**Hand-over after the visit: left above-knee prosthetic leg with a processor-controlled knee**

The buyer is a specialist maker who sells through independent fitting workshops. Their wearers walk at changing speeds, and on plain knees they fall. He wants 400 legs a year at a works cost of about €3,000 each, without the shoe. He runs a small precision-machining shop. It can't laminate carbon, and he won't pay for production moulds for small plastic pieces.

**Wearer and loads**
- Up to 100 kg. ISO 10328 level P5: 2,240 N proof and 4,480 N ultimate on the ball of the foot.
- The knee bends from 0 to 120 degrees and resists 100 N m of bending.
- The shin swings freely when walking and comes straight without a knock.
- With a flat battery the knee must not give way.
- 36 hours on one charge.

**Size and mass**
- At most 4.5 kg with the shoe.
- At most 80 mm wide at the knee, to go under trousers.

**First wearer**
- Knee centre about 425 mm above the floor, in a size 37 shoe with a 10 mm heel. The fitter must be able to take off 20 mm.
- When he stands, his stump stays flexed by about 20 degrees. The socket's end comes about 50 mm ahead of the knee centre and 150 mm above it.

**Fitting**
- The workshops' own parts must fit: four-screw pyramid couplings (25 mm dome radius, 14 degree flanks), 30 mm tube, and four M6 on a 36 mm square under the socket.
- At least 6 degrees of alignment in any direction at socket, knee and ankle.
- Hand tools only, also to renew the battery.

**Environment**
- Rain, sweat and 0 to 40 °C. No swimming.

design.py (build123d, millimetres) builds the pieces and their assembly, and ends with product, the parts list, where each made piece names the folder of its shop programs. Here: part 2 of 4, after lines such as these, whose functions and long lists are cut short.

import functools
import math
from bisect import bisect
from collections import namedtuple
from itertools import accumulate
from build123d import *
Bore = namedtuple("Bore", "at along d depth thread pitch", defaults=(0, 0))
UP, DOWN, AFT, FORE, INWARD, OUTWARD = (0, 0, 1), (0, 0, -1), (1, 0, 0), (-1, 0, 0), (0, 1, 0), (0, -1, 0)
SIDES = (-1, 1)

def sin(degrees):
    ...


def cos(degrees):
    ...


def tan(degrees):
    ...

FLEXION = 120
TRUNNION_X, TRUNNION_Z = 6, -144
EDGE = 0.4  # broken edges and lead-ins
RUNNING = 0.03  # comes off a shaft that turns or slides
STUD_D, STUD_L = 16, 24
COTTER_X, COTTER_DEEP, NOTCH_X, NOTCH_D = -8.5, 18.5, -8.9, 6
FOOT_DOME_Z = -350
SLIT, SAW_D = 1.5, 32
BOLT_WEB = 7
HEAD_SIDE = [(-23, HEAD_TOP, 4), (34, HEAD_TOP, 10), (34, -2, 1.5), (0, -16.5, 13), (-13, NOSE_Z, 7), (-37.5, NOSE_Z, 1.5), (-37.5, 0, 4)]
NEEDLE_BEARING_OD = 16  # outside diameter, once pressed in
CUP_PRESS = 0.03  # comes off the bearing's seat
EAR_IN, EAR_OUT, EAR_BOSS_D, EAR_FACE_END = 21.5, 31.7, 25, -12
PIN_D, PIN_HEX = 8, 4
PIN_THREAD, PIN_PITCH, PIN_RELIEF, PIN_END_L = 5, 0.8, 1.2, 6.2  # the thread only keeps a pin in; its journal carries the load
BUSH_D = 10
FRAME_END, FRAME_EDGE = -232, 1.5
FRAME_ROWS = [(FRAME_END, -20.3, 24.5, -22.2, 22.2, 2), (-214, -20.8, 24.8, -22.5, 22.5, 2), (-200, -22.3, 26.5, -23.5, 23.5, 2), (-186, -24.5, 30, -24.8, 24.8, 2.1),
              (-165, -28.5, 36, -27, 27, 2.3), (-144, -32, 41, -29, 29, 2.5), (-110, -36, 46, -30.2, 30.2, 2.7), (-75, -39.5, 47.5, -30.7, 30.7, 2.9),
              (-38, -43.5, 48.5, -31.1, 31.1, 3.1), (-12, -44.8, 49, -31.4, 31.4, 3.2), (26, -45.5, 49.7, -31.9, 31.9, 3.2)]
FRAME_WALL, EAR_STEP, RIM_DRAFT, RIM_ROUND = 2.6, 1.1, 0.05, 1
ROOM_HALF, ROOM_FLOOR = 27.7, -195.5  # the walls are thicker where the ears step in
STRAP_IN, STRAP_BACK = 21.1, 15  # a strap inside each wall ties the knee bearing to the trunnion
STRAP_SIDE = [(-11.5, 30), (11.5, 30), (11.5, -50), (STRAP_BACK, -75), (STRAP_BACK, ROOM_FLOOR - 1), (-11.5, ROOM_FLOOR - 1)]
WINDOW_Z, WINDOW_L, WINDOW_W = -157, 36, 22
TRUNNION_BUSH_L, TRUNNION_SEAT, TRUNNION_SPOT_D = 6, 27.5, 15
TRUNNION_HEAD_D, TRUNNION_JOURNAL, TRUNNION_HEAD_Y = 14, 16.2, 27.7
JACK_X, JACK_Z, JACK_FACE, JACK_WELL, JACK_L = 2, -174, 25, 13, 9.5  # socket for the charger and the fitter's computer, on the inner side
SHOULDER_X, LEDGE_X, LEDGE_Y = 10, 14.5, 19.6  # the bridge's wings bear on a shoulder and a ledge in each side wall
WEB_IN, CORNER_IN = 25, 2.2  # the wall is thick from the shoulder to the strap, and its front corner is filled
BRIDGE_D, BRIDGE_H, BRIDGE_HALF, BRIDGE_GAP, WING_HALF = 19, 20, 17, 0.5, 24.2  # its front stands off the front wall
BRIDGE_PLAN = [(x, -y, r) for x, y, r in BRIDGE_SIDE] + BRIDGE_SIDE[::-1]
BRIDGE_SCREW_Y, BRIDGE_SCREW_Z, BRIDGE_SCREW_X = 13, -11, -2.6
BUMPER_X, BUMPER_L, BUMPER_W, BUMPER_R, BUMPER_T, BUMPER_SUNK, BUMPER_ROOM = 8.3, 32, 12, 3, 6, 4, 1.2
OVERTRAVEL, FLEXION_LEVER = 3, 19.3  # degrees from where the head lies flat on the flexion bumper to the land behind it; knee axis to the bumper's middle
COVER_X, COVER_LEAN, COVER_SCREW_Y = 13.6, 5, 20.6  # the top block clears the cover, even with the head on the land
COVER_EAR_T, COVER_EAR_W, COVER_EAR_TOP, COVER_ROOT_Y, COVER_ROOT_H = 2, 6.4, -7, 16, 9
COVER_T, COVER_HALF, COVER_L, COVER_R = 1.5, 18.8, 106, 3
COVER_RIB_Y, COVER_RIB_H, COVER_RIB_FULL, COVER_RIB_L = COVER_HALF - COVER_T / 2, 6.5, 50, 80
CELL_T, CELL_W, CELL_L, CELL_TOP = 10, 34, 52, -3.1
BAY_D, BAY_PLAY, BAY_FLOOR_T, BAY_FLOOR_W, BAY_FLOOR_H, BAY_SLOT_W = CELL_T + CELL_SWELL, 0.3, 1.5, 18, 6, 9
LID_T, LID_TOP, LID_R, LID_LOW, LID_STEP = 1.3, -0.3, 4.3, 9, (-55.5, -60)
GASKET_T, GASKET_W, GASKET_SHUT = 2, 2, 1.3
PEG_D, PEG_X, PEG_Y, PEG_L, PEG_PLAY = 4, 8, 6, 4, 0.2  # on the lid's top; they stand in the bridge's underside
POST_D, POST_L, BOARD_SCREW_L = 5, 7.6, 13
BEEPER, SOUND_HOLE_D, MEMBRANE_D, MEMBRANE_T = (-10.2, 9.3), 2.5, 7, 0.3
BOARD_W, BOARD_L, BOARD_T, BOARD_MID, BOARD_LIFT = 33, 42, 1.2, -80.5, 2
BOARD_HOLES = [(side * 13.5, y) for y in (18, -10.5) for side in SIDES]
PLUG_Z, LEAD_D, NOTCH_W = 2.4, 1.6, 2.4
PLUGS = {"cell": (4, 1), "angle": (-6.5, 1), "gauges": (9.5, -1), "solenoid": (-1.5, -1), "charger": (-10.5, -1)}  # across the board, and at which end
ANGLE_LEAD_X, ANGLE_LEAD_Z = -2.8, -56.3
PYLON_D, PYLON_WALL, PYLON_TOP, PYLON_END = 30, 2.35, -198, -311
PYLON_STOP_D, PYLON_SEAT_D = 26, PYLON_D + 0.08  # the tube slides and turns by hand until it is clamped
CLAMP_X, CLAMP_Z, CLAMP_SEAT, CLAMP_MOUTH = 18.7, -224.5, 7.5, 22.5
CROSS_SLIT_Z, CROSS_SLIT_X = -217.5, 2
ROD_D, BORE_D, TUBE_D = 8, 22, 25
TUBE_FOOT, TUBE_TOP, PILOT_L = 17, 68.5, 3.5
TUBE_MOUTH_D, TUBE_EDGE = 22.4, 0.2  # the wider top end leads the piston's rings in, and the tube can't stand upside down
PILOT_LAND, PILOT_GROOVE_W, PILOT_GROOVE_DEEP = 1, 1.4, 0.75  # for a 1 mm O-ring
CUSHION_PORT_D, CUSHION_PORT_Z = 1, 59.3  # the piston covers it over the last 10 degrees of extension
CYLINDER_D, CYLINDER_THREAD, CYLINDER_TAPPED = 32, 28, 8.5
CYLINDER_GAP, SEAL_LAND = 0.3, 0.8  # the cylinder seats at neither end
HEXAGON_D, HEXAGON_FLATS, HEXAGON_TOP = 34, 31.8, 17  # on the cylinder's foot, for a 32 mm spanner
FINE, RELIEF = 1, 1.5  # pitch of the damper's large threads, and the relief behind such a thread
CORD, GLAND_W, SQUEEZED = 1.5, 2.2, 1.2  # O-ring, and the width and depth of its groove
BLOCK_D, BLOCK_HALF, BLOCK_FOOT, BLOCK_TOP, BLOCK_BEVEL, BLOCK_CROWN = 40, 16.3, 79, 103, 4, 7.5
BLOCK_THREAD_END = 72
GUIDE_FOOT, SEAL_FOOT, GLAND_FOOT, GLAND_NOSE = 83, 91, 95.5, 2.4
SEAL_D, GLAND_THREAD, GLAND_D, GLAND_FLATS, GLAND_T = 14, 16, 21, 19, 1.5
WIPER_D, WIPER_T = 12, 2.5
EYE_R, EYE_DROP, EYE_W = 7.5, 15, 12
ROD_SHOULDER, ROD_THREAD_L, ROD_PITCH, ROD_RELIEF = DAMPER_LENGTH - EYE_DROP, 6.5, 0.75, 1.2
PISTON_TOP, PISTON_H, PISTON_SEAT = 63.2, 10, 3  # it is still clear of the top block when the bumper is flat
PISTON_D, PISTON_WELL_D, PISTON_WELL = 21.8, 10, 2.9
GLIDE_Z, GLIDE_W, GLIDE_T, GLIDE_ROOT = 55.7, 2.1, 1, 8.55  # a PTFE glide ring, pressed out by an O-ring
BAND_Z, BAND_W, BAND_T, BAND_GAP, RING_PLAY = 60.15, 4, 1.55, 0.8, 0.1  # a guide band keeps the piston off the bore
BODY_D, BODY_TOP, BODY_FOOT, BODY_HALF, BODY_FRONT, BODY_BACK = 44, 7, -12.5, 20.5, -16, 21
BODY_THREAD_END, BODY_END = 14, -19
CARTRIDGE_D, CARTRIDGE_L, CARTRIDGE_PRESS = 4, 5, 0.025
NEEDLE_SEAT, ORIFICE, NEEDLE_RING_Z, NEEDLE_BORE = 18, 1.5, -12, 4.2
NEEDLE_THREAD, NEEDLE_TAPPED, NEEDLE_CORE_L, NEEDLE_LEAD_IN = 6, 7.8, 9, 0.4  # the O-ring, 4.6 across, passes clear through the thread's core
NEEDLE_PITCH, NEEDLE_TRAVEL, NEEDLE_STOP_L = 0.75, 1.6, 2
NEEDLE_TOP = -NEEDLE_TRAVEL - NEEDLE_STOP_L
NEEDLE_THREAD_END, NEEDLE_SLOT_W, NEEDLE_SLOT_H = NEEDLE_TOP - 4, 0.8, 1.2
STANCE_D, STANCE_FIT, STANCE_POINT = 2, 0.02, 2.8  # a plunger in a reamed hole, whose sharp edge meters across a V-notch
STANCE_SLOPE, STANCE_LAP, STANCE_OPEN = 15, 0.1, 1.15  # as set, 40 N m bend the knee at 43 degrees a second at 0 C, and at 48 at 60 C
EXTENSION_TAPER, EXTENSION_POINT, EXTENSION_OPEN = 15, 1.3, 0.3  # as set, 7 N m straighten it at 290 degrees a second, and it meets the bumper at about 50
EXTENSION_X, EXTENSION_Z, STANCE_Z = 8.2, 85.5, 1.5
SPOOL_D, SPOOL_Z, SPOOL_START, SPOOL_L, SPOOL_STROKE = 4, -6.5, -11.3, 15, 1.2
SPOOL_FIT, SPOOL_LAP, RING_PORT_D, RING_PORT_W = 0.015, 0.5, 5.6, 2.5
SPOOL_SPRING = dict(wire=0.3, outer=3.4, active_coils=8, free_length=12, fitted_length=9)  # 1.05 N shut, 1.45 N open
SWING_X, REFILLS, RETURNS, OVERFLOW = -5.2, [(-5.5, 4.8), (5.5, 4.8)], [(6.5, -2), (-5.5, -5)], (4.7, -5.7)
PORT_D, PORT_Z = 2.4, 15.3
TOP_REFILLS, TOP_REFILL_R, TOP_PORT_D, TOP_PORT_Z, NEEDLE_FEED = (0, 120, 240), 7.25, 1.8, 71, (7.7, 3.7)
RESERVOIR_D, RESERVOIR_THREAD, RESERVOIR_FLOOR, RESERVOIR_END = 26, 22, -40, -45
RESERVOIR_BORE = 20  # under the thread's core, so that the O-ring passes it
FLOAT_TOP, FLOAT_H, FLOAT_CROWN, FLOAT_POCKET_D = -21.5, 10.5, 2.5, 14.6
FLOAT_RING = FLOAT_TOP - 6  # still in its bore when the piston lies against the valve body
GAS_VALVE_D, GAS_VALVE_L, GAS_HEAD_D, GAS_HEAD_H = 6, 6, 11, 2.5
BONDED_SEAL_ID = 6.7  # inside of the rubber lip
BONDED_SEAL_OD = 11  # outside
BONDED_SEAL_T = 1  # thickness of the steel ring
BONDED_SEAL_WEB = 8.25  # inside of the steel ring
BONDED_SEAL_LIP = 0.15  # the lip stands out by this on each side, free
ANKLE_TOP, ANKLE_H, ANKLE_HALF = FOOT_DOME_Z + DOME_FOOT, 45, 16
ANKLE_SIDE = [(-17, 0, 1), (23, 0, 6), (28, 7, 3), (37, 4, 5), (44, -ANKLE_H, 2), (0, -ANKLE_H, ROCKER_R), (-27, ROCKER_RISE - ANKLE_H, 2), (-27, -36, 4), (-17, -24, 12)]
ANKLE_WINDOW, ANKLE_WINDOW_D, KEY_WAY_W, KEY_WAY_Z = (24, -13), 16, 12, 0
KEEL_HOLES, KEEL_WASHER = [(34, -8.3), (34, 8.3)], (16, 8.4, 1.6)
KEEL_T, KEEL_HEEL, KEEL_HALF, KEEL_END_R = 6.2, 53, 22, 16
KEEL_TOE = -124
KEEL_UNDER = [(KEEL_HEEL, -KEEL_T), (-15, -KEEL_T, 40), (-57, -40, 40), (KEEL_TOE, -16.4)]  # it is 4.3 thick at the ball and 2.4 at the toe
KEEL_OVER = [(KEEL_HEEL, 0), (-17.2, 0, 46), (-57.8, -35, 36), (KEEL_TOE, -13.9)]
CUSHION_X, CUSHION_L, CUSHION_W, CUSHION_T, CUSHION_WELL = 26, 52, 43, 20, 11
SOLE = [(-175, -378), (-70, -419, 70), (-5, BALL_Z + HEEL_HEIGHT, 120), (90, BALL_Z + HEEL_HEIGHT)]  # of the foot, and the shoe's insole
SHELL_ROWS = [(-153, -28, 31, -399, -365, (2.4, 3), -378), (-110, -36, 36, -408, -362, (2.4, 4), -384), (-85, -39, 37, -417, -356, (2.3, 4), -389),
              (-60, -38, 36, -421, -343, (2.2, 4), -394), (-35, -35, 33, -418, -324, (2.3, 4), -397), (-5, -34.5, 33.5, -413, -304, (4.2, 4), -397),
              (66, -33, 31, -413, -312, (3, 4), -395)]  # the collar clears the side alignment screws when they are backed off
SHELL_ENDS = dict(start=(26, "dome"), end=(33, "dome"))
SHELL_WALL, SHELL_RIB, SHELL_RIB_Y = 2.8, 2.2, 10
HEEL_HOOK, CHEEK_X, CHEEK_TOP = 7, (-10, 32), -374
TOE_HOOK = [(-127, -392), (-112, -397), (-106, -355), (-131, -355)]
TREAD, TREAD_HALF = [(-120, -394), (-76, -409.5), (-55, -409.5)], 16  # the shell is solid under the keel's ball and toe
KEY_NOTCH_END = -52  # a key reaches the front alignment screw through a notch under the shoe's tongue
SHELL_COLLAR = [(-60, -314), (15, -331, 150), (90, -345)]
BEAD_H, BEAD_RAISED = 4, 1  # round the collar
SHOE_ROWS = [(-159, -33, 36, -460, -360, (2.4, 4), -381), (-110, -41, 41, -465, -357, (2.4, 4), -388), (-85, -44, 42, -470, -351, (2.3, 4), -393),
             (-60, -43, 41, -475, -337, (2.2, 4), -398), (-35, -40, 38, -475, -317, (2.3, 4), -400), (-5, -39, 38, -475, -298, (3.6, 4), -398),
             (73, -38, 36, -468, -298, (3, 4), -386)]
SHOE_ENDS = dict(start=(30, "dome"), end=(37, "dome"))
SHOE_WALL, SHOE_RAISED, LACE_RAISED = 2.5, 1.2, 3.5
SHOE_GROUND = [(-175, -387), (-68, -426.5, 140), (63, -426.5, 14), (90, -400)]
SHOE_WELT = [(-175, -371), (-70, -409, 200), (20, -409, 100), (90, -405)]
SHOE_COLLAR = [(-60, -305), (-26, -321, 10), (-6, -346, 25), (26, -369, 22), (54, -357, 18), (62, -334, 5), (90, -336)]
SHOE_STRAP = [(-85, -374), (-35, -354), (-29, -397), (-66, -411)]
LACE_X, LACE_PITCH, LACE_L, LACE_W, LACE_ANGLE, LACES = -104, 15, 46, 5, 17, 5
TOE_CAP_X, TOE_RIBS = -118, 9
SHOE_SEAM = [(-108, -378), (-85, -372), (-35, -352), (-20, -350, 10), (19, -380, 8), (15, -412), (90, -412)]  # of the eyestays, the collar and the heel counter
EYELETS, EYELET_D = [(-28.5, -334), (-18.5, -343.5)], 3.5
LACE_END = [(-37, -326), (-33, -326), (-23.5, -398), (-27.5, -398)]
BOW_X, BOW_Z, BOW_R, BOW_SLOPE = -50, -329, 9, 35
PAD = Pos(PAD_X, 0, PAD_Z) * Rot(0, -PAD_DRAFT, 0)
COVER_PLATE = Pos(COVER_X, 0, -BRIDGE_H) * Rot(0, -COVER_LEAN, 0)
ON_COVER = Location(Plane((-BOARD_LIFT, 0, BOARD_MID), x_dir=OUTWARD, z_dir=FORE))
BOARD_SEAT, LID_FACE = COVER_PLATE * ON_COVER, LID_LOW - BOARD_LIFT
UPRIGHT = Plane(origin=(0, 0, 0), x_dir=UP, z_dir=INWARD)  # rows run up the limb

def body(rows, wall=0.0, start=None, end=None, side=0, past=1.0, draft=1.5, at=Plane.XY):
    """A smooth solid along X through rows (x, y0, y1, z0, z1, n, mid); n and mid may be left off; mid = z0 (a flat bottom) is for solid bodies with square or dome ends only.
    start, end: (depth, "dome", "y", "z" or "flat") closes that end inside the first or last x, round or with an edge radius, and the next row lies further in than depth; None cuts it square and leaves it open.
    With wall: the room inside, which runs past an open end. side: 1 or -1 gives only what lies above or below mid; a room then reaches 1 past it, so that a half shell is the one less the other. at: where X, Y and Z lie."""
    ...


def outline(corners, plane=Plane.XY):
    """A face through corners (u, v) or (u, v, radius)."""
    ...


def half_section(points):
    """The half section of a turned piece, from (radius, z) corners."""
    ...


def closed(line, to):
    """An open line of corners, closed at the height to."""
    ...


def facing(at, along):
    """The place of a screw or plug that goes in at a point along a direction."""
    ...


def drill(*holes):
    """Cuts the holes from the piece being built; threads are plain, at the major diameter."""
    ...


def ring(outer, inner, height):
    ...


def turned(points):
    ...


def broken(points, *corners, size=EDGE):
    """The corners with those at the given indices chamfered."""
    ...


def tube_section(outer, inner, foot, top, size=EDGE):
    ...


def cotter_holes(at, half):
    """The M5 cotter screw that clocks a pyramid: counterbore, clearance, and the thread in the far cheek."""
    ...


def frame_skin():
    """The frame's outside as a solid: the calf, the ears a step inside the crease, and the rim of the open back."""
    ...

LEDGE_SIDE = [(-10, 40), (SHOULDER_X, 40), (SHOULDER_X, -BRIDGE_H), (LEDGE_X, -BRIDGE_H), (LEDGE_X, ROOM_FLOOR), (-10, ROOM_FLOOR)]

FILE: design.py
WEB_PLAN = [(-1, LEDGE_Y - CORNER_IN - 1), (WEB_IN - LEDGE_Y + CORNER_IN, WEB_IN), (32, WEB_IN), (32, 35), (-1, 35)]


@functools.cache
def frame_room():
    """The core's shape, which widens all the way up. It leaves the two straps, and a flat, two shoulders and two ledges for the stop bridge."""
    rows = [(z, front, back, -min(half, ROOM_HALF + FRAME_WALL), min(half, ROOM_HALF + FRAME_WALL), n) for z, front, back, _, half, n in FRAME_ROWS]
    with BuildPart() as room:
        add(body(rows, FRAME_WALL, at=UPRIGHT, draft=0))
        split(bisect_by=Plane.XY.offset(ROOM_FLOOR))
        split(bisect_by=Plane(PAD.position, z_dir=Plane(PAD).x_dir))
        for side in SIDES:
            extrude(outline(STRAP_SIDE, Plane.XZ.offset(-side * STRAP_IN)), 15, dir=(0, side, 0), mode=Mode.SUBTRACT)
            extrude(PAD * outline(LEDGE_SIDE, Plane.XZ.offset(-side * LEDGE_Y)), 10, dir=(0, side, 0), mode=Mode.SUBTRACT)
            extrude(PAD * outline([(x, side * y) for x, y in WEB_PLAN], Plane.XY.offset(40)), 40 - ROOM_FLOOR, dir=-Plane(PAD).z_dir, mode=Mode.SUBTRACT)
    return room.part


BRIDGE_SCREWS = [facing((PAD * Pos(BRIDGE_SCREW_X, side * BRIDGE_SCREW_Y, BRIDGE_SCREW_Z)).position, Plane(PAD).x_dir) for side in SIDES]
BRIDGE_HOLES = [Bore(tuple(place.position), tuple(-Plane(place).z_dir), 4.8, 5) for place in BRIDGE_SCREWS]
BRIDGE_WELLS = [Bore(tuple((place * Pos(0, 0, 4)).position), tuple(-Plane(place).z_dir), 8.5, 4) for place in BRIDGE_SCREWS]
JACK_TAP = Bore((JACK_X, JACK_FACE, JACK_Z), OUTWARD, 8, 8, 6.5, 1)
CLAMP_HOLES = [Bore((CLAMP_X, CLAMP_MOUTH, CLAMP_Z), OUTWARD, 9, CLAMP_MOUTH - CLAMP_SEAT), Bore((CLAMP_X, CLAMP_SEAT, CLAMP_Z), OUTWARD, 5.5, CLAMP_SEAT),
               Bore((CLAMP_X, 0, CLAMP_Z), OUTWARD, 5, 11, 9.7, 0.8)]
PYLON_SEAT = [(0, FRAME_END - 1), (PYLON_SEAT_D / 2 + 1.6, FRAME_END - 1), (PYLON_SEAT_D / 2, FRAME_END + 0.6), (PYLON_SEAT_D / 2, PYLON_TOP), (PYLON_STOP_D / 2, PYLON_TOP),
              (PYLON_STOP_D / 2, ROOM_FLOOR + 1), (0, ROOM_FLOOR + 1)]


def ear_bosses(stock=0.0):
    return [Solid.make_cylinder(EAR_BOSS_D / 2, EAR_OUT + stock - ROOM_HALF - 0.5, Plane((0, side * (ROOM_HALF + 0.5), 0), z_dir=(0, side, 0))) for side in SIDES]


def make_frame():
    with BuildPart() as frame:
        add(frame_skin())
        add(ear_bosses())
        add(frame_room(), mode=Mode.SUBTRACT)
        with Locations((0, 0, EAR_FACE_END)):
            Box(EAR_BOSS_D + 5, 2 * EAR_IN, 40, align=(Align.CENTER, Align.CENTER, Align.MIN), mode=Mode.SUBTRACT)  # faces for the thrust washers
        drill(Bore((0, -40, 0), INWARD, NEEDLE_BEARING_OD - CUP_PRESS, 80), Bore((TRUNNION_X, -40, TRUNNION_Z), INWARD, BUSH_D, 80),
              *(Bore((TRUNNION_X, side * TRUNNION_SEAT, TRUNNION_Z), (0, side, 0), TRUNNION_SPOT_D, 5) for side in SIDES))
        seats = frame.edges().filter_by(GeomType.CIRCLE).filter_by(lambda e: abs(e.arc_center.Y) > TRUNNION_SEAT - 0.01)
        chamfer([e for e in seats if min(abs(2 * e.radius - d) for d in (NEEDLE_BEARING_OD - CUP_PRESS, BUSH_D)) < 0.001], EDGE)
        with BuildSketch(Plane.YZ.offset(22)):
            with Locations((0, WINDOW_Z)):
                SlotOverall(WINDOW_L, WINDOW_W, rotation=90)  # a screwdriver reaches the stance needle here
        extrude(amount=30, mode=Mode.SUBTRACT)
        revolve(half_section(PYLON_SEAT), Axis.Z, mode=Mode.SUBTRACT)
        with Locations((CROSS_SLIT_X, 0, CROSS_SLIT_Z)):
            Box(2 * PYLON_D, 2 * PYLON_D, SLIT, align=(Align.MIN, Align.CENTER, Align.MIN), mode=Mode.SUBTRACT)
            Box(2 * PYLON_D, SLIT, PYLON_D, align=(Align.MIN, Align.CENTER, Align.MAX), mode=Mode.SUBTRACT)
        drill(*CLAMP_HOLES, *BRIDGE_HOLES, *BRIDGE_WELLS, JACK_TAP, Bore(JACK_TAP.at, INWARD, JACK_WELL, 5))
    return frame.part


BRIDGE_TAPS = [Bore((BRIDGE_GAP, side * BRIDGE_SCREW_Y, BRIDGE_SCREW_Z), AFT, 4, 9.7, 8.3, 0.7) for side in SIDES]
COVER_TAPS = [Bore((BRIDGE_D, side * COVER_SCREW_Y, BRIDGE_SCREW_Z), FORE, 3, 6, 5, 0.5) for side in SIDES]
PEG_HOLES = [Bore((PEG_X, side * PEG_Y, -BRIDGE_H), UP, PEG_D + PEG_PLAY, PEG_L + 0.5) for side in SIDES]


def flexion_stop():
    """The plane, in the bridge's axes, in which the undersides of the head's lugs meet the land. Its origin is the point nearest to the knee axis, and its x runs out along the lugs."""
    near, far = (Vector(x, 0, z) for x, z, _ in (HEAD_SIDE[3], HEAD_SIDE[2]))
    along = (far - near).normalized()
    return Plane(PAD.inverse() * Rot(0, FLEXION + OVERTRAVEL, 0) * Location(Plane(near - along * near.dot(along), along, along.cross(Vector(INWARD)))))


def bumper_bay(start, end, half):
    """A bay with room for the bumper to bulge, open at its start."""
    return [(x, side * half, *r) for side in SIDES for x, *r in ((start,), (end + BUMPER_W / 2 + BUMPER_ROOM, BUMPER_R + BUMPER_ROOM))[::-side]]


EXTENSION_BAY, FLEXION_BAY = bumper_bay(-6, BUMPER_X, LEDGE_Y), bumper_bay(0, FLEXION_LEVER, BUMPER_L / 2 + BUMPER_ROOM)
FLEXION_SUNK = BUMPER_T - (FLEXION_LEVER + BUMPER_W / 2) * tan(OVERTRAVEL)


def make_bridge():
    """The head's nose lands on the upper bumper when the knee is straight; the wings take that down onto the frame's ledges.
    At full flexion the head's lugs meet the rear bumper, which takes the first 70 N m, and then the land below it, 28 from the knee axis.
    The wings take that forward onto the side walls' shoulders: 7.1 kN at 170 N m, 11.7 kN at 300. The screws only keep the bridge there."""
    with BuildPart() as bridge:
        extrude(outline(BRIDGE_PLAN), BRIDGE_H, dir=DOWN)
        split(bisect_by=flexion_stop(), keep=Keep.BOTTOM)
        extrude(outline(EXTENSION_BAY), BUMPER_SUNK, dir=DOWN, mode=Mode.SUBTRACT)
        extrude(outline(FLEXION_BAY, flexion_stop()), FLEXION_SUNK, dir=-flexion_stop().z_dir, mode=Mode.SUBTRACT)
        drill(*BRIDGE_TAPS, *COVER_TAPS, *PEG_HOLES)
    return bridge.part


def make_bumper():
    """Polyurethane, 95 Shore A. Under the head's nose it gives 0.6 mm at a step's 3 kN (8 MPa), and 1.3 of its 2 mm at the proof load; under the lugs, 1.3 mm at 3.5 kN."""
    with BuildPart() as bumper:
        with BuildSketch():
            RectangleRounded(BUMPER_W, BUMPER_L, BUMPER_R)
        extrude(amount=BUMPER_T)
    return bumper.part


def case_plan(wall=0.0, top=LID_TOP):
    """The case's outline on the inner cover's face, or with wall one inside it."""
    half, end = COVER_HALF - wall, wall - COVER_L
    return outline([(-half, top - wall), (half, top - wall), (half, end, COVER_R - wall), (-half, end, COVER_R - wall)], Plane.YZ)


def make_inner_cover():
    """Hangs by two ears from the bridge's wings, carries cell and board, and is the back of their case."""
    plate, ear_in, root_z = Plane(COVER_PLATE), COVER_SCREW_Y - COVER_EAR_W / 2, -BRIDGE_H - COVER_ROOT_H
    with BuildPart() as cover:
        extrude(COVER_PLATE * case_plan(), COVER_T, dir=plate.x_dir)
        with BuildSketch(*(Plane(plate.from_local_coords((0, side * COVER_RIB_Y, 0)), plate.x_dir, -plate.y_dir) for side in SIDES)):
            Polygon((0.5, -COVER_RIB_L), (COVER_T, -COVER_RIB_L), (COVER_RIB_H, -COVER_RIB_FULL), (COVER_RIB_H, -2), (0.5, -2), align=None)
        extrude(amount=COVER_T / 2, both=True)  # ribs keep the plate flat against the gasket
        root = [(COVER_X + 1, root_z), (COVER_X + 1, -BRIDGE_H - BAY_PLAY), (BRIDGE_D + COVER_EAR_T, -BRIDGE_H - BAY_PLAY), (BRIDGE_D + COVER_EAR_T, root_z)]
        for side in SIDES:
            extrude(outline(root, Plane.XZ.offset(-side * COVER_ROOT_Y)), COVER_HALF - COVER_ROOT_Y, dir=(0, side, 0))
            ear = [(ear_in, COVER_EAR_TOP, 1), (ear_in + COVER_EAR_W, COVER_EAR_TOP, 1), (ear_in + COVER_EAR_W, -BRIDGE_H), (COVER_HALF, root_z), (ear_in, root_z)]
            extrude(outline([(side * y, *rest) for y, *rest in ear], Plane.YZ.offset(BRIDGE_D)), COVER_EAR_T, dir=AFT)
        with Locations(COVER_PLATE * Pos(0, -PLUGS["cell"][0], CELL_TOP - CELL_L)):
            Box(BAY_FLOOR_H, BAY_FLOOR_W, BAY_FLOOR_T, align=(Align.MAX, Align.CENTER, Align.MAX))  # the cell stands on this shelf,
            Box(2 * BAY_FLOOR_H, BAY_SLOT_W, 3 * BAY_FLOOR_T, align=(Align.MAX, Align.CENTER, Align.CENTER), mode=Mode.SUBTRACT)  # and its leads pass here
        with Locations(BOARD_SEAT):
            with Locations(*BOARD_HOLES):
                Cylinder(POST_D / 2, POST_L, align=(Align.CENTER, Align.CENTER, Align.MAX))
                Cylinder(0.85, 2 * (POST_L - 1), mode=Mode.SUBTRACT)
        drill(*(Bore(tap.at, AFT, 3.4, COVER_EAR_T) for tap in COVER_TAPS))
    return cover.part


def make_gasket():
    """Closed-cell foam with an adhesive back; the lid's rim squeezes it by a third."""
    with BuildPart() as gasket:
        extrude(case_plan(), GASKET_T, dir=FORE)
        extrude(case_plan(GASKET_W), GASKET_T, dir=FORE, mode=Mode.SUBTRACT)
    return gasket.part


def lid_block(wall):
    """The lid's outside, or with wall the room in it; x = 0 is the inner cover's face."""
    deep, low, half, top, end = wall - BAY_D - LID_T, wall - LID_LOW, COVER_HALF - wall, LID_TOP - wall, wall - COVER_L
    side = [(-GASKET_SHUT, top), (deep, top), (deep, LID_STEP[0] + 0.4 * wall), (low, LID_STEP[1] + 0.4 * wall), (low, end), (-GASKET_SHUT, end)]
    with BuildPart() as block:
        extrude(outline(side, Plane.XZ), half, both=True)
        fillet([e for e in block.edges() if abs(abs(e.center().Y) - half) < 0.01 and e.center().X < low + 0.01], LID_R - wall)
        extrude(case_plan(wall, LID_TOP + 1), 20, both=True, mode=Mode.INTERSECT)
    return block.part


def make_lid():
    """Closes the case on its gasket: four screws hold it through the posts that clamp the board, and two pegs in the bridge hold its top end.
    The leads in its notches are bedded in non-setting sealant, so that it unscrews when the cell is renewed."""
    peg = broken([(0, -3), (PEG_D / 2, -3), (PEG_D / 2, PEG_L), (0, PEG_L)], 2, size=1)
    with BuildPart() as lid:
        add(lid_block(0))
        with Locations(*[COVER_PLATE.inverse() * Pos(hole.at) for hole in PEG_HOLES]):
            add(turned(peg))
        add(lid_block(LID_T), mode=Mode.SUBTRACT)
        with Locations(*[(0, -x, -COVER_L) for x, end in PLUGS.values() if end < 0]):
            Box(2 * (BOARD_LIFT + PLUG_Z) + NOTCH_W, NOTCH_W, 2 * LID_T + 1, mode=Mode.SUBTRACT)
        with Locations((0, COVER_HALF, ANGLE_LEAD_Z)):
            Box(NOTCH_W - 2 * ANGLE_LEAD_X, 2 * LID_T + 1, NOTCH_W, mode=Mode.SUBTRACT)
        with Locations(ON_COVER * Pos(0, 0, BOARD_T)):
            with Locations(*BOARD_HOLES):
                Cylinder(POST_D / 2, LID_FACE - BOARD_T - LID_T / 2, align=(Align.CENTER, Align.CENTER, Align.MIN))
                Cylinder(1.3, 2 * LID_LOW, mode=Mode.SUBTRACT)
            with Locations(BEEPER):
                Cylinder(SOUND_HOLE_D / 2, 2 * LID_LOW, mode=Mode.SUBTRACT)
    return lid.part


def make_board():
    with BuildPart() as board:
        with BuildSketch():
            RectangleRounded(BOARD_W, BOARD_L, 2)
            with Locations(*BOARD_HOLES):
                Circle(1.2, mode=Mode.SUBTRACT)
        extrude(amount=BOARD_T)
    return board.part


# ======== Pylon

PYLON_SECTION = tube_section(PYLON_D, PYLON_D - 2 * PYLON_WALL, PYLON_END, PYLON_TOP)


def make_pylon():
    return turned(PYLON_SECTION)


# ======== Damper
# It is filled with ISO VG 15 damper oil of viscosity index 300 or more (43 cSt at 0 C, 10 at 60 C), which is not drawn
# Twin tube. The gap between tube and cylinder joins the top block to the reservoir, at low pressure.
# Flexion: under the piston -> stance needle, or spool and swing valve -> reservoir -> three check valves -> over the piston.
# Extension: over the piston -> the tube's port and the extension needle -> reservoir -> two check valves -> under the piston.
# Over the last 10 degrees the piston covers the port, and the needle alone brakes the shank, with 22 N m at most from 300 degrees a second.
# A relief valve under the piston opens at 150 bar, which limits the rod's thrust to 5.9 kN wherever its lever is short.
# Nitrogen under the floating piston, 20 bar straight and 35 bar bent, is the extension assist: it pushes the rod out with 100 to 175 N,
# 2.2 N m at the straight knee and 2.7 N m at 60 degrees, of which seals and check valves take 0.9.

def spigot(shoulder, thread, end, way, land=0.0):
    """From a shoulder to the end of a fine thread: the O-ring's groove is the thread's relief. A land backs the ring where the tube stops short of the shoulder."""
    r, groove = thread / 2, shoulder + way * land
    backing = [(r + SQUEEZED - 1.04, shoulder), (r + SQUEEZED - 1.04, groove)] if land else []
    return [*backing, (r - 1, groove), (r - 1, groove + way * GLAND_W), (r, groove + way * GLAND_W), (r, end - way * 0.6), (r - 0.6, end)]


def pilot(thread_end, seat, way, bore):
    """The neck that the tube stands on, and the pilot inside the tube, with the groove for the O-ring that seals it."""
    r, root, groove = (bore - RUNNING) / 2, bore / 2 - PILOT_GROOVE_DEEP, PILOT_LAND + PILOT_GROOVE_W
    steps = [(TUBE_D / 2, 0), (r, 0), (r, PILOT_LAND), (root, PILOT_LAND), (root, groove), (r, groove), (r, PILOT_L - EDGE), (r - EDGE, PILOT_L)]
    return [(TUBE_D / 2, thread_end), *((radius, seat + way * rise) for radius, rise in steps)]


def mouth(face, thread, way, land=0.0):
    """A tube's end from its face inward: lead-in, the O-ring's bore, and the fine thread."""
    r, seal, start = thread / 2, thread / 2 - 1 + SQUEEZED, face + way * (GLAND_W + land)
    return [(seal + 0.2, face), (seal, face + way * 0.4), (seal, start), (r, start), (r, face + way * CYLINDER_TAPPED), (r - FINE / 2, face + way * CYLINDER_TAPPED)]


def needle_holes(at, along):
    """The thread, and beyond it the O-ring's reamed bore."""
    return [Bore(at, along, NEEDLE_THREAD, NEEDLE_CORE_L, NEEDLE_TAPPED, NEEDLE_PITCH), Bore(at, along, NEEDLE_BORE, NEEDLE_SEAT)]


def needle_lead_in(at, along):
    """A 30 degree cone that takes the O-ring into its bore."""
    plane = Plane(Vector(at) + Vector(along) * NEEDLE_CORE_L, z_dir=along)
    return Solid.make_cone(NEEDLE_BORE / 2 + NEEDLE_LEAD_IN, NEEDLE_BORE / 2, NEEDLE_LEAD_IN / tan(30), plane)


BODY_SECTION = [(0, BODY_END), *spigot(BODY_FOOT, RESERVOIR_THREAD, BODY_END, -1)[::-1], (BODY_D / 2 - 2, BODY_FOOT), (BODY_D / 2, BODY_FOOT + 2),
                (BODY_D / 2, BODY_TOP - 1), (BODY_D / 2 - 1, BODY_TOP), *spigot(BODY_TOP, CYLINDER_THREAD, BODY_THREAD_END, 1, SEAL_LAND), *pilot(BODY_THREAD_END, TUBE_FOOT, 1, BORE_D),
                (0, TUBE_FOOT + PILOT_L)]
BODY_DECK = TUBE_FOOT + PILOT_L
STANCE_MOUTH, SPOOL_MOUTH = (BODY_BACK, 0, STANCE_Z), (BODY_FRONT, 0, SPOOL_Z)
SPOOL_FLOOR = SPOOL_START + SPOOL_L + SPOOL_SPRING["fitted_length"]
PIN_FLOOR = TRUNNION_HEAD_Y - TRUNNION_JOURNAL
BODY_HOLES = dict(
    pressure=[Bore((0, 0, BODY_DECK), DOWN, 2.2, BODY_DECK - SPOOL_Z)],
    refills_above=[Bore((x, y, BODY_DECK), DOWN, 2.5, BODY_DECK) for x, y in (*REFILLS, OVERFLOW)],
    refills_below=[Bore((x, y, BODY_END), UP, 2.5, 1 - BODY_END) for x, y in (*REFILLS, OVERFLOW)],
    relief_seat=[Bore((*OVERFLOW, BODY_DECK), DOWN, CARTRIDGE_D, CARTRIDGE_L)],
    check_seats=[Bore((x, y, BODY_DECK), DOWN, CARTRIDGE_D, CARTRIDGE_L) for x, y in REFILLS],
    returns=[Bore((x, y, BODY_END), UP, 3, PORT_Z + 1 - BODY_END) for x, y in RETURNS],
    ports=[Bore((side * TUBE_D / 2, y, PORT_Z), (-side, 0, 0), PORT_D, TUBE_D / 2 - abs(x)) for side, (x, y) in zip((1, -1), RETURNS)],
    swing=[Bore((SWING_X, 0, BODY_END), UP, 2.5, SPOOL_Z - BODY_END), Bore((SWING_X, 0, BODY_END), UP, CARTRIDGE_D, CARTRIDGE_L)],
    stance=[*needle_holes(STANCE_MOUTH, FORE), Bore((BODY_BACK - NEEDLE_SEAT, 0, STANCE_Z), FORE, STANCE_D, BODY_BACK - NEEDLE_SEAT + 0.5)],
    spool=[Bore(SPOOL_MOUTH, AFT, 8, 6.5, 5, FINE), Bore(SPOOL_MOUTH, AFT, SPOOL_D, SPOOL_FLOOR - BODY_FRONT)],
    pin_seats=[Bore((0, side * BODY_HALF, 0), (0, -side, 0), PIN_D, BODY_HALF - PIN_FLOOR) for side in SIDES],
    pin_taps=[Bore((0, side * PIN_FLOOR, 0), (0, -side, 0), PIN_THREAD, 8.7, 7.5, PIN_PITCH) for side in SIDES])


def make_valve_body():
    with BuildPart() as valve_body:
        revolve(half_section(BODY_SECTION), Axis.Z)
        with Locations((BODY_FRONT, 0, 0)):
            Box(BODY_BACK - BODY_FRONT, 2 * BODY_HALF, 60, align=(Align.MIN, Align.CENTER, Align.CENTER), mode=Mode.INTERSECT)
        for holes in BODY_HOLES.values():
            drill(*holes)
        add(needle_lead_in(STANCE_MOUTH, FORE), mode=Mode.SUBTRACT)
        with Locations((0, 0, SPOOL_Z)):
            Cylinder(RING_PORT_D / 2, RING_PORT_W, rotation=(0, 90, 0), mode=Mode.SUBTRACT)  # the pressure stands all round the spool, so that it has no side load
    return valve_body.part


CYLINDER_FOOT, CYLINDER_TOP = BODY_TOP + CYLINDER_GAP, BLOCK_FOOT - CYLINDER_GAP
CYLINDER_SECTION = [(HEXAGON_D / 2 - 1.2, CYLINDER_FOOT), (HEXAGON_D / 2, CYLINDER_FOOT + 1.2), (HEXAGON_D / 2, HEXAGON_TOP - 1), (CYLINDER_D / 2, HEXAGON_TOP),
                    (CYLINDER_D / 2, CYLINDER_TOP - 0.3), (CYLINDER_D / 2 - 0.3, CYLINDER_TOP),
                    *mouth(CYLINDER_TOP, CYLINDER_THREAD, -1, SEAL_LAND), *mouth(CYLINDER_FOOT, CYLINDER_THREAD, 1, SEAL_LAND)[::-1]]


def hexagon_plan():
    with BuildSketch() as plan:
        RegularPolygon(HEXAGON_FLATS / 2, 6, major_radius=False, rotation=30)
    return plan.face()


def make_cylinder():
    """A turnbuckle, with a left-hand thread at its top: a jig holds the top block square to the valve body, and 25 N m on the hexagon draw both onto the pressure tube with 5 kN.
    Gas and warmth can take most of that; the pilots' O-rings seal without it, and thread-lock keeps the cylinder from turning."""
    with BuildPart() as cylinder:
        revolve(half_section(CYLINDER_SECTION), Axis.Z)
        with BuildSketch():
            Circle(HEXAGON_D)
            add(hexagon_plan(), mode=Mode.SUBTRACT)
        extrude(amount=HEXAGON_TOP, mode=Mode.SUBTRACT)
    return cylinder.part


BLOCK_DECK = TUBE_TOP - PILOT_L
TUBE_SECTION = broken([(BORE_D / 2, TUBE_FOOT), (TUBE_D / 2, TUBE_FOOT), (TUBE_D / 2, TUBE_TOP), (TUBE_MOUTH_D / 2, TUBE_TOP), (TUBE_MOUTH_D / 2, BLOCK_DECK), (BORE_D / 2, BLOCK_DECK - 0.8)],
                      0, 1, 2, 3, size=TUBE_EDGE)
CUSHION_PORT = Bore((TUBE_D / 2, 0, CUSHION_PORT_Z), FORE, CUSHION_PORT_D, 3)


def make_pressure_tube():
    with BuildPart() as tube:
        revolve(half_section(TUBE_SECTION), Axis.Z)
        drill(CUSHION_PORT)
    return tube.part

BLOCK_OUTSIDE = [*pilot(BLOCK_THREAD_END, TUBE_TOP, -1, TUBE_MOUTH_D)[::-1], *spigot(BLOCK_FOOT, CYLINDER_THREAD, BLOCK_THREAD_END, -1, SEAL_LAND)[::-1], (BLOCK_HALF, BLOCK_FOOT),
                 (BLOCK_D / 2, BLOCK_FOOT + BLOCK_BEVEL), (BLOCK_D / 2, BLOCK_TOP - BLOCK_CROWN), (BLOCK_HALF - 0.8, BLOCK_TOP)]
BLOCK_INSIDE = [(GLAND_THREAD / 2, BLOCK_TOP), (GLAND_THREAD / 2, GLAND_FOOT + 1.2), ((GLAND_THREAD - FINE) / 2, GLAND_FOOT + 1.2), ((GLAND_THREAD - FINE) / 2, GLAND_FOOT - 0.3),
                (SEAL_D / 2, GLAND_FOOT - 0.8), (SEAL_D / 2, SEAL_FOOT), (BUSH_D / 2, SEAL_FOOT), (BUSH_D / 2, GUIDE_FOOT), (4.25, GUIDE_FOOT), (4.25, BLOCK_DECK)]
EXTENSION_MOUTH, FILL_MOUTH = (EXTENSION_X, -BLOCK_HALF, EXTENSION_Z), (EXTENSION_X, BLOCK_HALF, EXTENSION_Z)
BLOCK_HOLES = dict(
    to_needle=[Bore((*NEEDLE_FEED, BLOCK_DECK), UP, 1.8, EXTENSION_Z - BLOCK_DECK)],
    refills=[Bore((TOP_REFILL_R * cos(turn), TOP_REFILL_R * sin(turn), BLOCK_DECK), UP, 2.5, (BLOCK_THREAD_END if turn else EXTENSION_Z) - BLOCK_DECK) for turn in TOP_REFILLS],  # the first drains the needle
    check_seats=[Bore((TOP_REFILL_R * cos(turn), TOP_REFILL_R * sin(turn), BLOCK_DECK), UP, CARTRIDGE_D, CARTRIDGE_L) for turn in TOP_REFILLS],
    ports=[Bore((TUBE_D / 2 * cos(turn), TUBE_D / 2 * sin(turn), TOP_PORT_Z), (-cos(turn), -sin(turn), 0), TOP_PORT_D, TUBE_D / 2 - TOP_REFILL_R) for turn in TOP_REFILLS],
    outer=needle_holes(EXTENSION_MOUTH, INWARD),
    inner=[Bore(FILL_MOUTH, OUTWARD, 4, 7.5, 6.2, 0.7), Bore(FILL_MOUTH, OUTWARD, ORIFICE, BLOCK_HALF)])


def make_top_block():
    with BuildPart() as block:
        revolve(half_section(BLOCK_OUTSIDE + BLOCK_INSIDE), Axis.Z)
        Box(2 * BLOCK_HALF, 2 * BLOCK_HALF, 2 * BLOCK_TOP + 2, mode=Mode.INTERSECT)
        for holes in BLOCK_HOLES.values():
            drill(*holes)
        add(needle_lead_in(EXTENSION_MOUTH, INWARD), mode=Mode.SUBTRACT)
    return block.part


GLAND_TOP = BLOCK_TOP + GLAND_T
GLAND_SECTION = [(4.15, GLAND_FOOT), (6.9, GLAND_FOOT), (7.3, GLAND_FOOT + EDGE), (7.3, GLAND_FOOT + GLAND_NOSE), (GLAND_THREAD / 2, GLAND_FOOT + GLAND_NOSE + 0.7), (GLAND_THREAD / 2, BLOCK_TOP - RELIEF),
                 (7.3, BLOCK_TOP - RELIEF), (7.3, BLOCK_TOP), (GLAND_D / 2, BLOCK_TOP), (GLAND_D / 2, GLAND_TOP - EDGE), (GLAND_D / 2 - EDGE, GLAND_TOP),
                 (WIPER_D / 2, GLAND_TOP), (WIPER_D / 2, GLAND_TOP - WIPER_T), (4.15, GLAND_TOP - WIPER_T)]


def make_gland():
    with BuildPart() as gland:
        revolve(half_section(GLAND_SECTION), Axis.Z)
        Box(2 * GLAND_D, GLAND_FLATS, 2 * GLAND_TOP + 2, mode=Mode.INTERSECT)  # spanner flats
    return gland.part


ROD_FOOT, ROD_R, ROD_TIP = PISTON_TOP - PISTON_SEAT, (ROD_D - RUNNING) / 2, ROD_SHOULDER + ROD_THREAD_L
ROD_SECTION = [(0, ROD_FOOT), (ROD_R - 0.3, ROD_FOOT), (ROD_R, ROD_FOOT + 0.3), (ROD_R, ROD_SHOULDER - 0.6), (ROD_R - 0.15, ROD_SHOULDER), (2.45, ROD_SHOULDER),
               (2.45, ROD_SHOULDER + ROD_RELIEF), (3, ROD_SHOULDER + ROD_RELIEF), (3, ROD_TIP - 0.5), (2.5, ROD_TIP), (0, ROD_TIP)]
ROD_TAP = Bore((0, 0, ROD_FOOT), UP, 5, 12, 9.5, 0.8)


def make_rod():
    with BuildPart() as rod:
        revolve(half_section(ROD_SECTION), Axis.Z)
        drill(ROD_TAP)
    return rod.part


EYE_SIDE = [(-EYE_R, -EYE_DROP, 2), (EYE_R, -EYE_DROP, 2), (EYE_R, EYE_R, EYE_R - 0.5), (-EYE_R, EYE_R, EYE_R - 0.5)]
EYE_TAP = Bore((0, 0, -EYE_DROP), UP, 6, 8.85, 7.7, ROD_PITCH)  # blind, so that the bush is backed all round


def make_rod_eye():
    """Heat-treated steel: the rod's shoulder bears on it with 330 MPa when the relief valve opens."""
    with BuildPart() as eye:
        extrude(outline(EYE_SIDE, Plane.XZ), EYE_W / 2, both=True)
        drill(Bore((0, -EYE_W / 2, 0), INWARD, BUSH_D, EYE_W))
        chamfer(eye.edges().filter_by(GeomType.CIRCLE).filter_by(lambda e: abs(e.radius - BUSH_D / 2) < 0.01), EDGE)
        drill(EYE_TAP)
    return eye.part


def ring_groove(bore, top, height, middle):
    """A piston's skirt from the bottom up, with the groove for its O-ring."""
    r, root = (bore - 0.08) / 2, bore / 2 - SQUEEZED - 0.05
    return [(r - EDGE, top - height), (r, top - height + EDGE), (r, middle - GLAND_W / 2), (root, middle - GLAND_W / 2), (root, middle + GLAND_W / 2),
            (r, middle + GLAND_W / 2), (r, top - EDGE), (r - EDGE, top)]


PISTON_FOOT = PISTON_TOP - PISTON_H
PISTON_GROOVES = [(GLIDE_ROOT, GLIDE_Z, GLIDE_W + RING_PLAY), (BORE_D / 2 - BAND_T, BAND_Z, BAND_W + RING_PLAY)]
PISTON_SKIN = [(r, z + way * width / 2) for root, z, width in PISTON_GROOVES for r, way in ((PISTON_D / 2, -1), (root, -1), (root, 1), (PISTON_D / 2, 1))]
PISTON_SECTION = broken([(PISTON_D / 2, PISTON_FOOT), *PISTON_SKIN, (PISTON_D / 2, PISTON_TOP), (ROD_D / 2, PISTON_TOP), (ROD_D / 2, ROD_FOOT), (2.65, ROD_FOOT), (2.65, PISTON_FOOT + PISTON_WELL),
                         (PISTON_WELL_D / 2, PISTON_FOOT + PISTON_WELL), (PISTON_WELL_D / 2, PISTON_FOOT)], 0, 1 + len(PISTON_SKIN), 2 + len(PISTON_SKIN), size=0.3)


def make_piston():
    return turned(PISTON_SECTION)


FLOAT_SECTION = [(0, FLOAT_TOP - FLOAT_CROWN), (FLOAT_POCKET_D / 2, FLOAT_TOP - FLOAT_CROWN), (FLOAT_POCKET_D / 2, FLOAT_TOP - FLOAT_H),
                 *ring_groove(RESERVOIR_BORE, FLOAT_TOP, FLOAT_H, FLOAT_RING), (0, FLOAT_TOP)]


def make_floating_piston():
    return turned(FLOAT_SECTION)


RESERVOIR_SECTION = [(0, RESERVOIR_END), (RESERVOIR_D / 2 - 1.2, RESERVOIR_END), (RESERVOIR_D / 2, RESERVOIR_END + 1.2), (RESERVOIR_D / 2, BODY_FOOT - 0.3),
                     (RESERVOIR_D / 2 - 0.3, BODY_FOOT), *mouth(BODY_FOOT, RESERVOIR_THREAD, -1), ((RESERVOIR_THREAD - FINE) / 2, FLOAT_TOP - 1),
                     (RESERVOIR_BORE / 2, FLOAT_TOP - 2.2), (RESERVOIR_BORE / 2, RESERVOIR_FLOOR), (0, RESERVOIR_FLOOR)]
SPANNER_HOLES = [Bore((0, side * 8, RESERVOIR_END), UP, 2.5, 2.5) for side in SIDES]
GAS_TAP = Bore((0, 0, RESERVOIR_END), UP, GAS_VALVE_D, 9, 7.5, 1)


def make_reservoir():
    with BuildPart() as reservoir:
        revolve(half_section(RESERVOIR_SECTION), Axis.Z)
        drill(*SPANNER_HOLES, GAS_TAP)
    return reservoir.part


def needle_section(point):
    """From the corners of its point up; z = 0 is the mouth of its hole when it is shut."""
    ring_z, end, r, crest = NEEDLE_RING_Z, NEEDLE_THREAD_END, NEEDLE_BORE / 2 - 0.05, NEEDLE_THREAD / 2
    return [*((radius, rise - NEEDLE_SEAT) for radius, rise in point), (1.2, ring_z - 2), (r - 0.2, ring_z - 2),
            (r, ring_z - 1.8), (r, ring_z - 0.7), (1.3, ring_z - 0.7), (1.3, ring_z + 0.7), (r, ring_z + 0.7), (r, end), (crest - 0.5, end),
            (crest, end + 0.5), (crest, NEEDLE_TOP - 0.5), (crest - 0.5, NEEDLE_TOP), (0, NEEDLE_TOP)]


def valve_needle(section):
    with BuildPart() as needle:
        revolve(half_section(section), Axis.Z)
        with Locations((0, 0, NEEDLE_TOP)):
            Box(10, NEEDLE_SLOT_W, 2 * NEEDLE_SLOT_H, mode=Mode.SUBTRACT)
    return needle.part


STANCE_R = (STANCE_D - STANCE_FIT) / 2
STANCE_SECTION = needle_section([(0, -STANCE_POINT), (STANCE_R - 0.15, -STANCE_POINT), (STANCE_R, 0.15 - STANCE_POINT), (STANCE_R, -0.03), (1.2, 0.6)])
STANCE_NOTCH = Plane((0, STANCE_R, -NEEDLE_SEAT - STANCE_LAP), AFT, (0, -sin(STANCE_SLOPE), -cos(STANCE_SLOPE)))  # z runs down the notch's root
EXTENSION_SECTION = needle_section([(0, -EXTENSION_POINT), (ORIFICE / 2 - EXTENSION_POINT * tan(EXTENSION_TAPER), -EXTENSION_POINT), (ORIFICE / 2 + tan(EXTENSION_TAPER), 1), (1.2, 1.5)])


def make_stance_needle():
    """The notch is a short, compact orifice, whose loss hardly changes with the oil's viscosity. The cone behind it seats when the needle is shut."""
    with BuildPart() as needle:
        add(valve_needle(STANCE_SECTION))
        extrude(outline([(0, 0), (1, -1), (-1, -1)], STANCE_NOTCH), STANCE_POINT + 1, dir=STANCE_NOTCH.z_dir, mode=Mode.SUBTRACT)
    return needle.part


def make_extension_needle():
    return valve_needle(EXTENSION_SECTION)


SPOOL_R, SPOOL_VENT, SPOOL_SLOT, WAIST_R = (SPOOL_D - SPOOL_FIT) / 2, 1.3, 1, 1.3
SPOOL_WAIST = (3.6, -RING_PORT_W / 2 - SPOOL_LAP - SPOOL_START)
BALANCE_AT, BALANCE_W, BALANCE_DEEP = (13, 13.9), 0.4, 0.3
SPOOL_GROOVES = [(WAIST_R, *SPOOL_WAIST), *((SPOOL_R - BALANCE_DEEP, z, z + BALANCE_W) for z in BALANCE_AT)]
SPOOL_SKIN = [corner for root, start, end in SPOOL_GROOVES for corner in ((SPOOL_R, start), (root, start), (root, end), (SPOOL_R, end))]
SPOOL_SECTION = broken([(SPOOL_VENT / 2, 0), (SPOOL_R, 0), *SPOOL_SKIN, (SPOOL_R, SPOOL_L), (SPOOL_VENT / 2, SPOOL_L)], 1, 2 + len(SPOOL_SKIN), size=0.2)


def make_spool():
    """Its long land, with two balancing grooves, shuts the ring port. The hole through it keeps both ends at reservoir pressure, and the slot keeps that hole open under the plunger."""
    with BuildPart() as spool:
        revolve(half_section(SPOOL_SECTION), Axis.Z)
        Box(2 * SPOOL_D, SPOOL_SLOT, 2 * SPOOL_SLOT, mode=Mode.SUBTRACT)
    return spool.part


def coil(spring):
    return ring(spring["outer"], spring["outer"] - 2 * spring["wire"], spring["fitted_length"])


def make_spool_spring():
    return coil(SPOOL_SPRING)


# ======== Foot

ANKLE_COTTER = (COTTER_X, 0, -COTTER_DEEP)
KEEL_TAPS = [Bore((x, y, -ANKLE_H), UP, 8, 21.5, 19.2, 1.25) for x, y in KEEL_HOLES]
ANKLE_WELL = Bore((0, 0, -ANKLE_H), UP, 14, ANKLE_H - STUD_L - BOLT_WEB)


def make_ankle_block():
    with BuildPart() as block:
        extrude(outline(ANKLE_SIDE, Plane.XZ), ANKLE_HALF, both=True)
        with Locations((0, 0, KEY_WAY_Z)):
            Box(100, KEY_WAY_W, 20, align=(Align.CENTER, Align.CENTER, Align.MIN), mode=Mode.SUBTRACT)  # a key reaches the rear alignment screw between the ears
        Cone(STUD_D / 2, STUD_D / 2 + 0.8, 0.8, align=(Align.CENTER, Align.CENTER, Align.MAX), mode=Mode.SUBTRACT)
        drill(Bore((0, 0, 0), DOWN, STUD_D, STUD_L + 1), Bore((0, 0, 0), DOWN, 9, ANKLE_H), ANKLE_WELL, *KEEL_TAPS, *cotter_holes(ANKLE_COTTER, ANKLE_HALF),
              Bore((ANKLE_WINDOW[0], -ANKLE_HALF, ANKLE_WINDOW[1]), INWARD, ANKLE_WINDOW_D, 2 * ANKLE_HALF))
    return block.part


@functools.cache
def make_keel():
    """The foot's tapered carbon leaf; z = 0 is its top under the ankle block. 1230 N on the toe bend it 11 mm and store 7 J, at 540 MPa;
    the proof load on the ball gives 790 MPa, a little over half its strength."""
    with BuildPart() as keel:
        extrude(outline(KEEL_UNDER + KEEL_OVER[::-1], Plane.XZ), KEEL_HALF, both=True)
        with BuildSketch():
            with Locations((KEEL_HEEL - 0.1, 0)):
                RectangleRounded(KEEL_HEEL - KEEL_TOE - 0.2, 2 * KEEL_HALF - 0.2, KEEL_END_R, align=(Align.MAX, Align.CENTER))
        extrude(amount=50, both=True, mode=Mode.INTERSECT)
        with Locations(*KEEL_HOLES):
            Hole(4.5)
    return keel.part


def across(corners, half=70):
    """A side outline, extruded right across the foot."""
    return Solid.extrude(outline(corners, Plane.XZ.offset(half)), (0, 2 * half, 0))


def below(line, lift=0.0):
    return across(closed(line, -520)).moved(Pos(0, 0, lift))


def shell_body(wall=0.0):
    return body(SHELL_ROWS, wall, draft=0, **SHELL_ENDS) - below(SOLE, wall)


def make_heel_cushion():
    """The foot's heel wedge, of dense microcellular polyurethane: it gives 4 mm at 1200 N (0.55 MPa), and the bolts' heads lie 10 mm above its sole."""
    with BuildPart() as cushion:
        with BuildSketch(Plane.XY.offset(-KEEL_T)):
            with Locations((CUSHION_X, 0)):
                RectangleRounded(CUSHION_L, CUSHION_W, 10)
        extrude(amount=-CUSHION_T)
        add(shell_body(SHELL_WALL + 0.05).moved(Pos(0, 0, ANKLE_H - ANKLE_TOP)), mode=Mode.INTERSECT)
        drill(*(Bore((x, y, -KEEL_T), DOWN, KEEL_WASHER[0] + 1.5, CUSHION_WELL) for x, y in KEEL_HOLES))
    return cushion.part


def shell_skin():
    bead = body(SHELL_ROWS, -BEAD_RAISED, draft=0, **SHELL_ENDS) & across(closed(SHELL_COLLAR, -280)).moved(Pos(0, 0, -BEAD_H))
    return shell_body() + bead - across(closed(SHELL_COLLAR, -280))


def shell_room():
    """Ribs hold the shell on: hooks over the keel's toe and heel, and cheeks at both its edges."""
    top, floor = ANKLE_TOP - ANKLE_H, -425
    hook = [(KEEL_HEEL, floor), (KEEL_HEEL, top), (KEEL_HEEL - HEEL_HOOK, top), (KEEL_HEEL - HEEL_HOOK, top + 3), (70, top + 35), (70, floor)]
    with BuildPart() as ribs:
        extrude(outline(TOE_HOOK, Plane.XZ), SHELL_RIB / 2, both=True)
        add(across(closed(TREAD, floor), TREAD_HALF))
        for side in SIDES:
            extrude(outline(hook, Plane.XZ.offset(side * SHELL_RIB_Y)), SHELL_RIB / 2, both=True)
            with Locations(*[(x, side * (KEEL_HALF + 12.2), floor) for x in CHEEK_X]):
                Box(SHELL_RIB, 24, CHEEK_TOP - floor, align=(Align.CENTER, Align.CENTER, Align.MIN))
        add(make_keel().moved(Pos(0, 0, top)), mode=Mode.SUBTRACT)
    return shell_body(SHELL_WALL) - ribs.part


def make_foot_shell():
    with BuildPart() as shell:
        add(shell_skin())
        add(shell_room(), mode=Mode.SUBTRACT)
        with BuildSketch(Plane.XY.offset(FOOT_DOME_Z)):
            SlotOverall(-2 * KEY_NOTCH_END, KEY_WAY_W)
        extrude(amount=50, mode=Mode.SUBTRACT)
    return shell.part


# ======== Bought pieces

@functools.cache
def shoe_body(wall=0.0):
    return body(SHOE_ROWS, wall, draft=0, **SHOE_ENDS)


def make_shoe():
    with BuildPart() as laces:
        with BuildSketch(Plane.XY.offset(-300)):
            with Locations(*[(LACE_X + k * LACE_PITCH, 0) for k in range(LACES)]):
                for side in SIDES:
                    SlotOverall(LACE_L, LACE_W, rotation=90 + side * LACE_ANGLE)
        extrude(amount=-85)
        add(across(LACE_END))
        add(shoe_body(-LACE_RAISED), mode=Mode.INTERSECT)
    with BuildPart() as rubber:  # the sole's wall, the toe cap's ribs and the sewn-on panels stand proud of the leather
        with BuildSketch(Plane.XY.offset(-300)):
            with Locations((TOE_CAP_X + 8, 0)):
                with PolarLocations(42, TOE_RIBS, start_angle=112, angular_range=136, endpoint=True):
                    Rectangle(44, 3.5)
            with Locations((TOE_CAP_X, 0)):
                Rectangle(2.5, 110)
        extrude(amount=-125)
        add(below(SHOE_WELT))
        add(across(closed(SHOE_SEAM, -290)))
        add(shoe_body(-SHOE_RAISED), mode=Mode.INTERSECT)
    with BuildPart() as shoe:
        add(shoe_body())
        add(rubber.part)
        add(laces.part)
        with Locations(*[Pos(BOW_X, side * (BOW_R + 2.5), BOW_Z) * Rot(0, -BOW_SLOPE, 0) for side in SIDES]):
            Torus(BOW_R, LACE_W / 2.5)
        add(below(SHOE_GROUND), mode=Mode.SUBTRACT)
        add(shoe_body(SHOE_WALL) - below(SOLE), mode=Mode.SUBTRACT)
        add(across(closed(SHOE_COLLAR, -280)), mode=Mode.SUBTRACT)
        drill(*(Bore((x, -50, z), INWARD, EYELET_D, 100) for x, z in EYELETS))
    return shoe.part


def shoe_strap(side):
    with BuildPart() as strap:
        add(Solid.extrude(outline(SHOE_STRAP, Plane.XZ), (0, side * 70, 0)))
        add(shoe_body(-SHOE_RAISED), mode=Mode.INTERSECT)
        add(shoe_body(), mode=Mode.SUBTRACT)
        add(below(SHOE_WELT), mode=Mode.SUBTRACT)
    return strap.part


def make_outer_strap():
    return shoe_strap(-1)


def make_inner_strap():
    return shoe_strap(1)


def socket_screw(head, d, length, key, key_top, key_depth):
    """A screw from the half section of its head; the shank runs to z = -length."""
    tip = min(0.12 * d, 0.6)
    with BuildPart() as screw:
        revolve(half_section([(0, -length), (d / 2 - tip, -length), (d / 2, tip - length), *head, (0, head[-1][1])]), Axis.Z)
        with BuildSketch(Plane.XY.offset(key_top)):
            RegularPolygon(key / 2, 6, major_radius=False)
        extrude(amount=-key_depth, mode=Mode.SUBTRACT)
    return screw.part


def cap_screw(d, length):
    """ISO 4762"""
    head, key = {3: (5.5, 2.5), 4: (7, 3), 5: (8.5, 4), 8: (13, 6)}[d]
    return socket_screw([(d / 2, 0), (head / 2, 0), (head / 2, 0.9 * d), (head / 2 - 0.1 * d, d)], d, length, key, d, 0.55 * d)


def button_screw(d, length):
    """ISO 7380"""
    head, key = {3: (5.7, 2), 4: (7.6, 2.5), 5: (9.5, 3)}[d]
    return socket_screw([(d / 2, 0), (head / 2, 0), (head / 2, 0.08 * d), (0.36 * head, 0.42 * d, 0.4 * d), (0.2 * head, 0.55 * d)], d, length, key, 0.55 * d, 0.33 * d)


def countersunk_screw(d, length):
    """ISO 10642"""
    return socket_screw([(d / 2, -0.62 * d), (1.12 * d, 0)], d, length, d - 2, 0, 0.44 * d)


def set_screw(d, length):
    """ISO 4026"""
    return socket_screw([(d / 2, 0)], d, length, d / 2, 0, 0.58 * d)


def make_needle_stop():
    """A hollow lock screw; the screwdriver reaches the needle through its hexagon."""
    with BuildPart() as stop:
        revolve(half_section(broken([(0, -NEEDLE_STOP_L), (NEEDLE_THREAD / 2, -NEEDLE_STOP_L), (NEEDLE_THREAD / 2, 0), (0, 0)], 1, 2)), Axis.Z)
        with BuildSketch():
            RegularPolygon(1.5, 6, major_radius=False)
        extrude(amount=-NEEDLE_STOP_L, mode=Mode.SUBTRACT)
    return stop.part


def make_gas_valve():
    """The charging valve of a gas spring; its head is tightened onto a bonded seal."""
    head = [(GAS_VALVE_D / 2, 0), (GAS_HEAD_D / 2, 0), (GAS_HEAD_D / 2, GAS_HEAD_H - EDGE), (GAS_HEAD_D / 2 - EDGE, GAS_HEAD_H)]
    return socket_screw(head, GAS_VALVE_D, GAS_VALVE_L, 4, GAS_HEAD_H, 2)


def make_bonded_seal_ring():
    return ring(BONDED_SEAL_OD, BONDED_SEAL_WEB, BONDED_SEAL_T)


def make_bonded_seal_lip():
    r, w, t, lip = BONDED_SEAL_ID / 2, BONDED_SEAL_WEB / 2 - 0.01, BONDED_SEAL_T, BONDED_SEAL_LIP
    near, far = r + 0.25 * (w - r), r + 0.5 * (w - r)
    return turned([(r, 0.3 * t), (near, -lip), (far, -lip), (w, 0), (w, t), (far, t + lip), (near, t + lip), (r, 0.7 * t)])


def piston_ring(width, thickness):
    return turned(tube_section(BORE_D - RUNNING, BORE_D - 2 * thickness, -width / 2, width / 2, 0.1))


def make_guide_band():
    """Cut from strip, and wrapped into its groove; its scarf lies away from the tube's port."""
    with BuildPart() as band:
        add(piston_ring(BAND_W, BAND_T))
        Box(BORE_D, BAND_GAP, 3 * BAND_W, rotation=(45, 0, 0), align=(Align.MAX, Align.CENTER, Align.CENTER), mode=Mode.SUBTRACT)
    return band.part


def make_board_screw():
    with BuildPart() as screw:
        revolve(half_section([(0, -BOARD_SCREW_L), (0.2, -BOARD_SCREW_L), (1.1, 1.8 - BOARD_SCREW_L), (1.1, 0), (2.1, 0), (2.1, 1.8, 0.8), (0, 1.8)]), Axis.Z)
        with Locations((0, 0, 1.8)):
            for turn in (0, 90):
                Box(2, 0.5, 1.6, rotation=(0, 0, turn), mode=Mode.SUBTRACT)
    return screw.part


def o_ring(bore, cord):
    with BuildPart() as seal:
        Torus((bore + cord) / 2, cord / 2)
    return seal.part
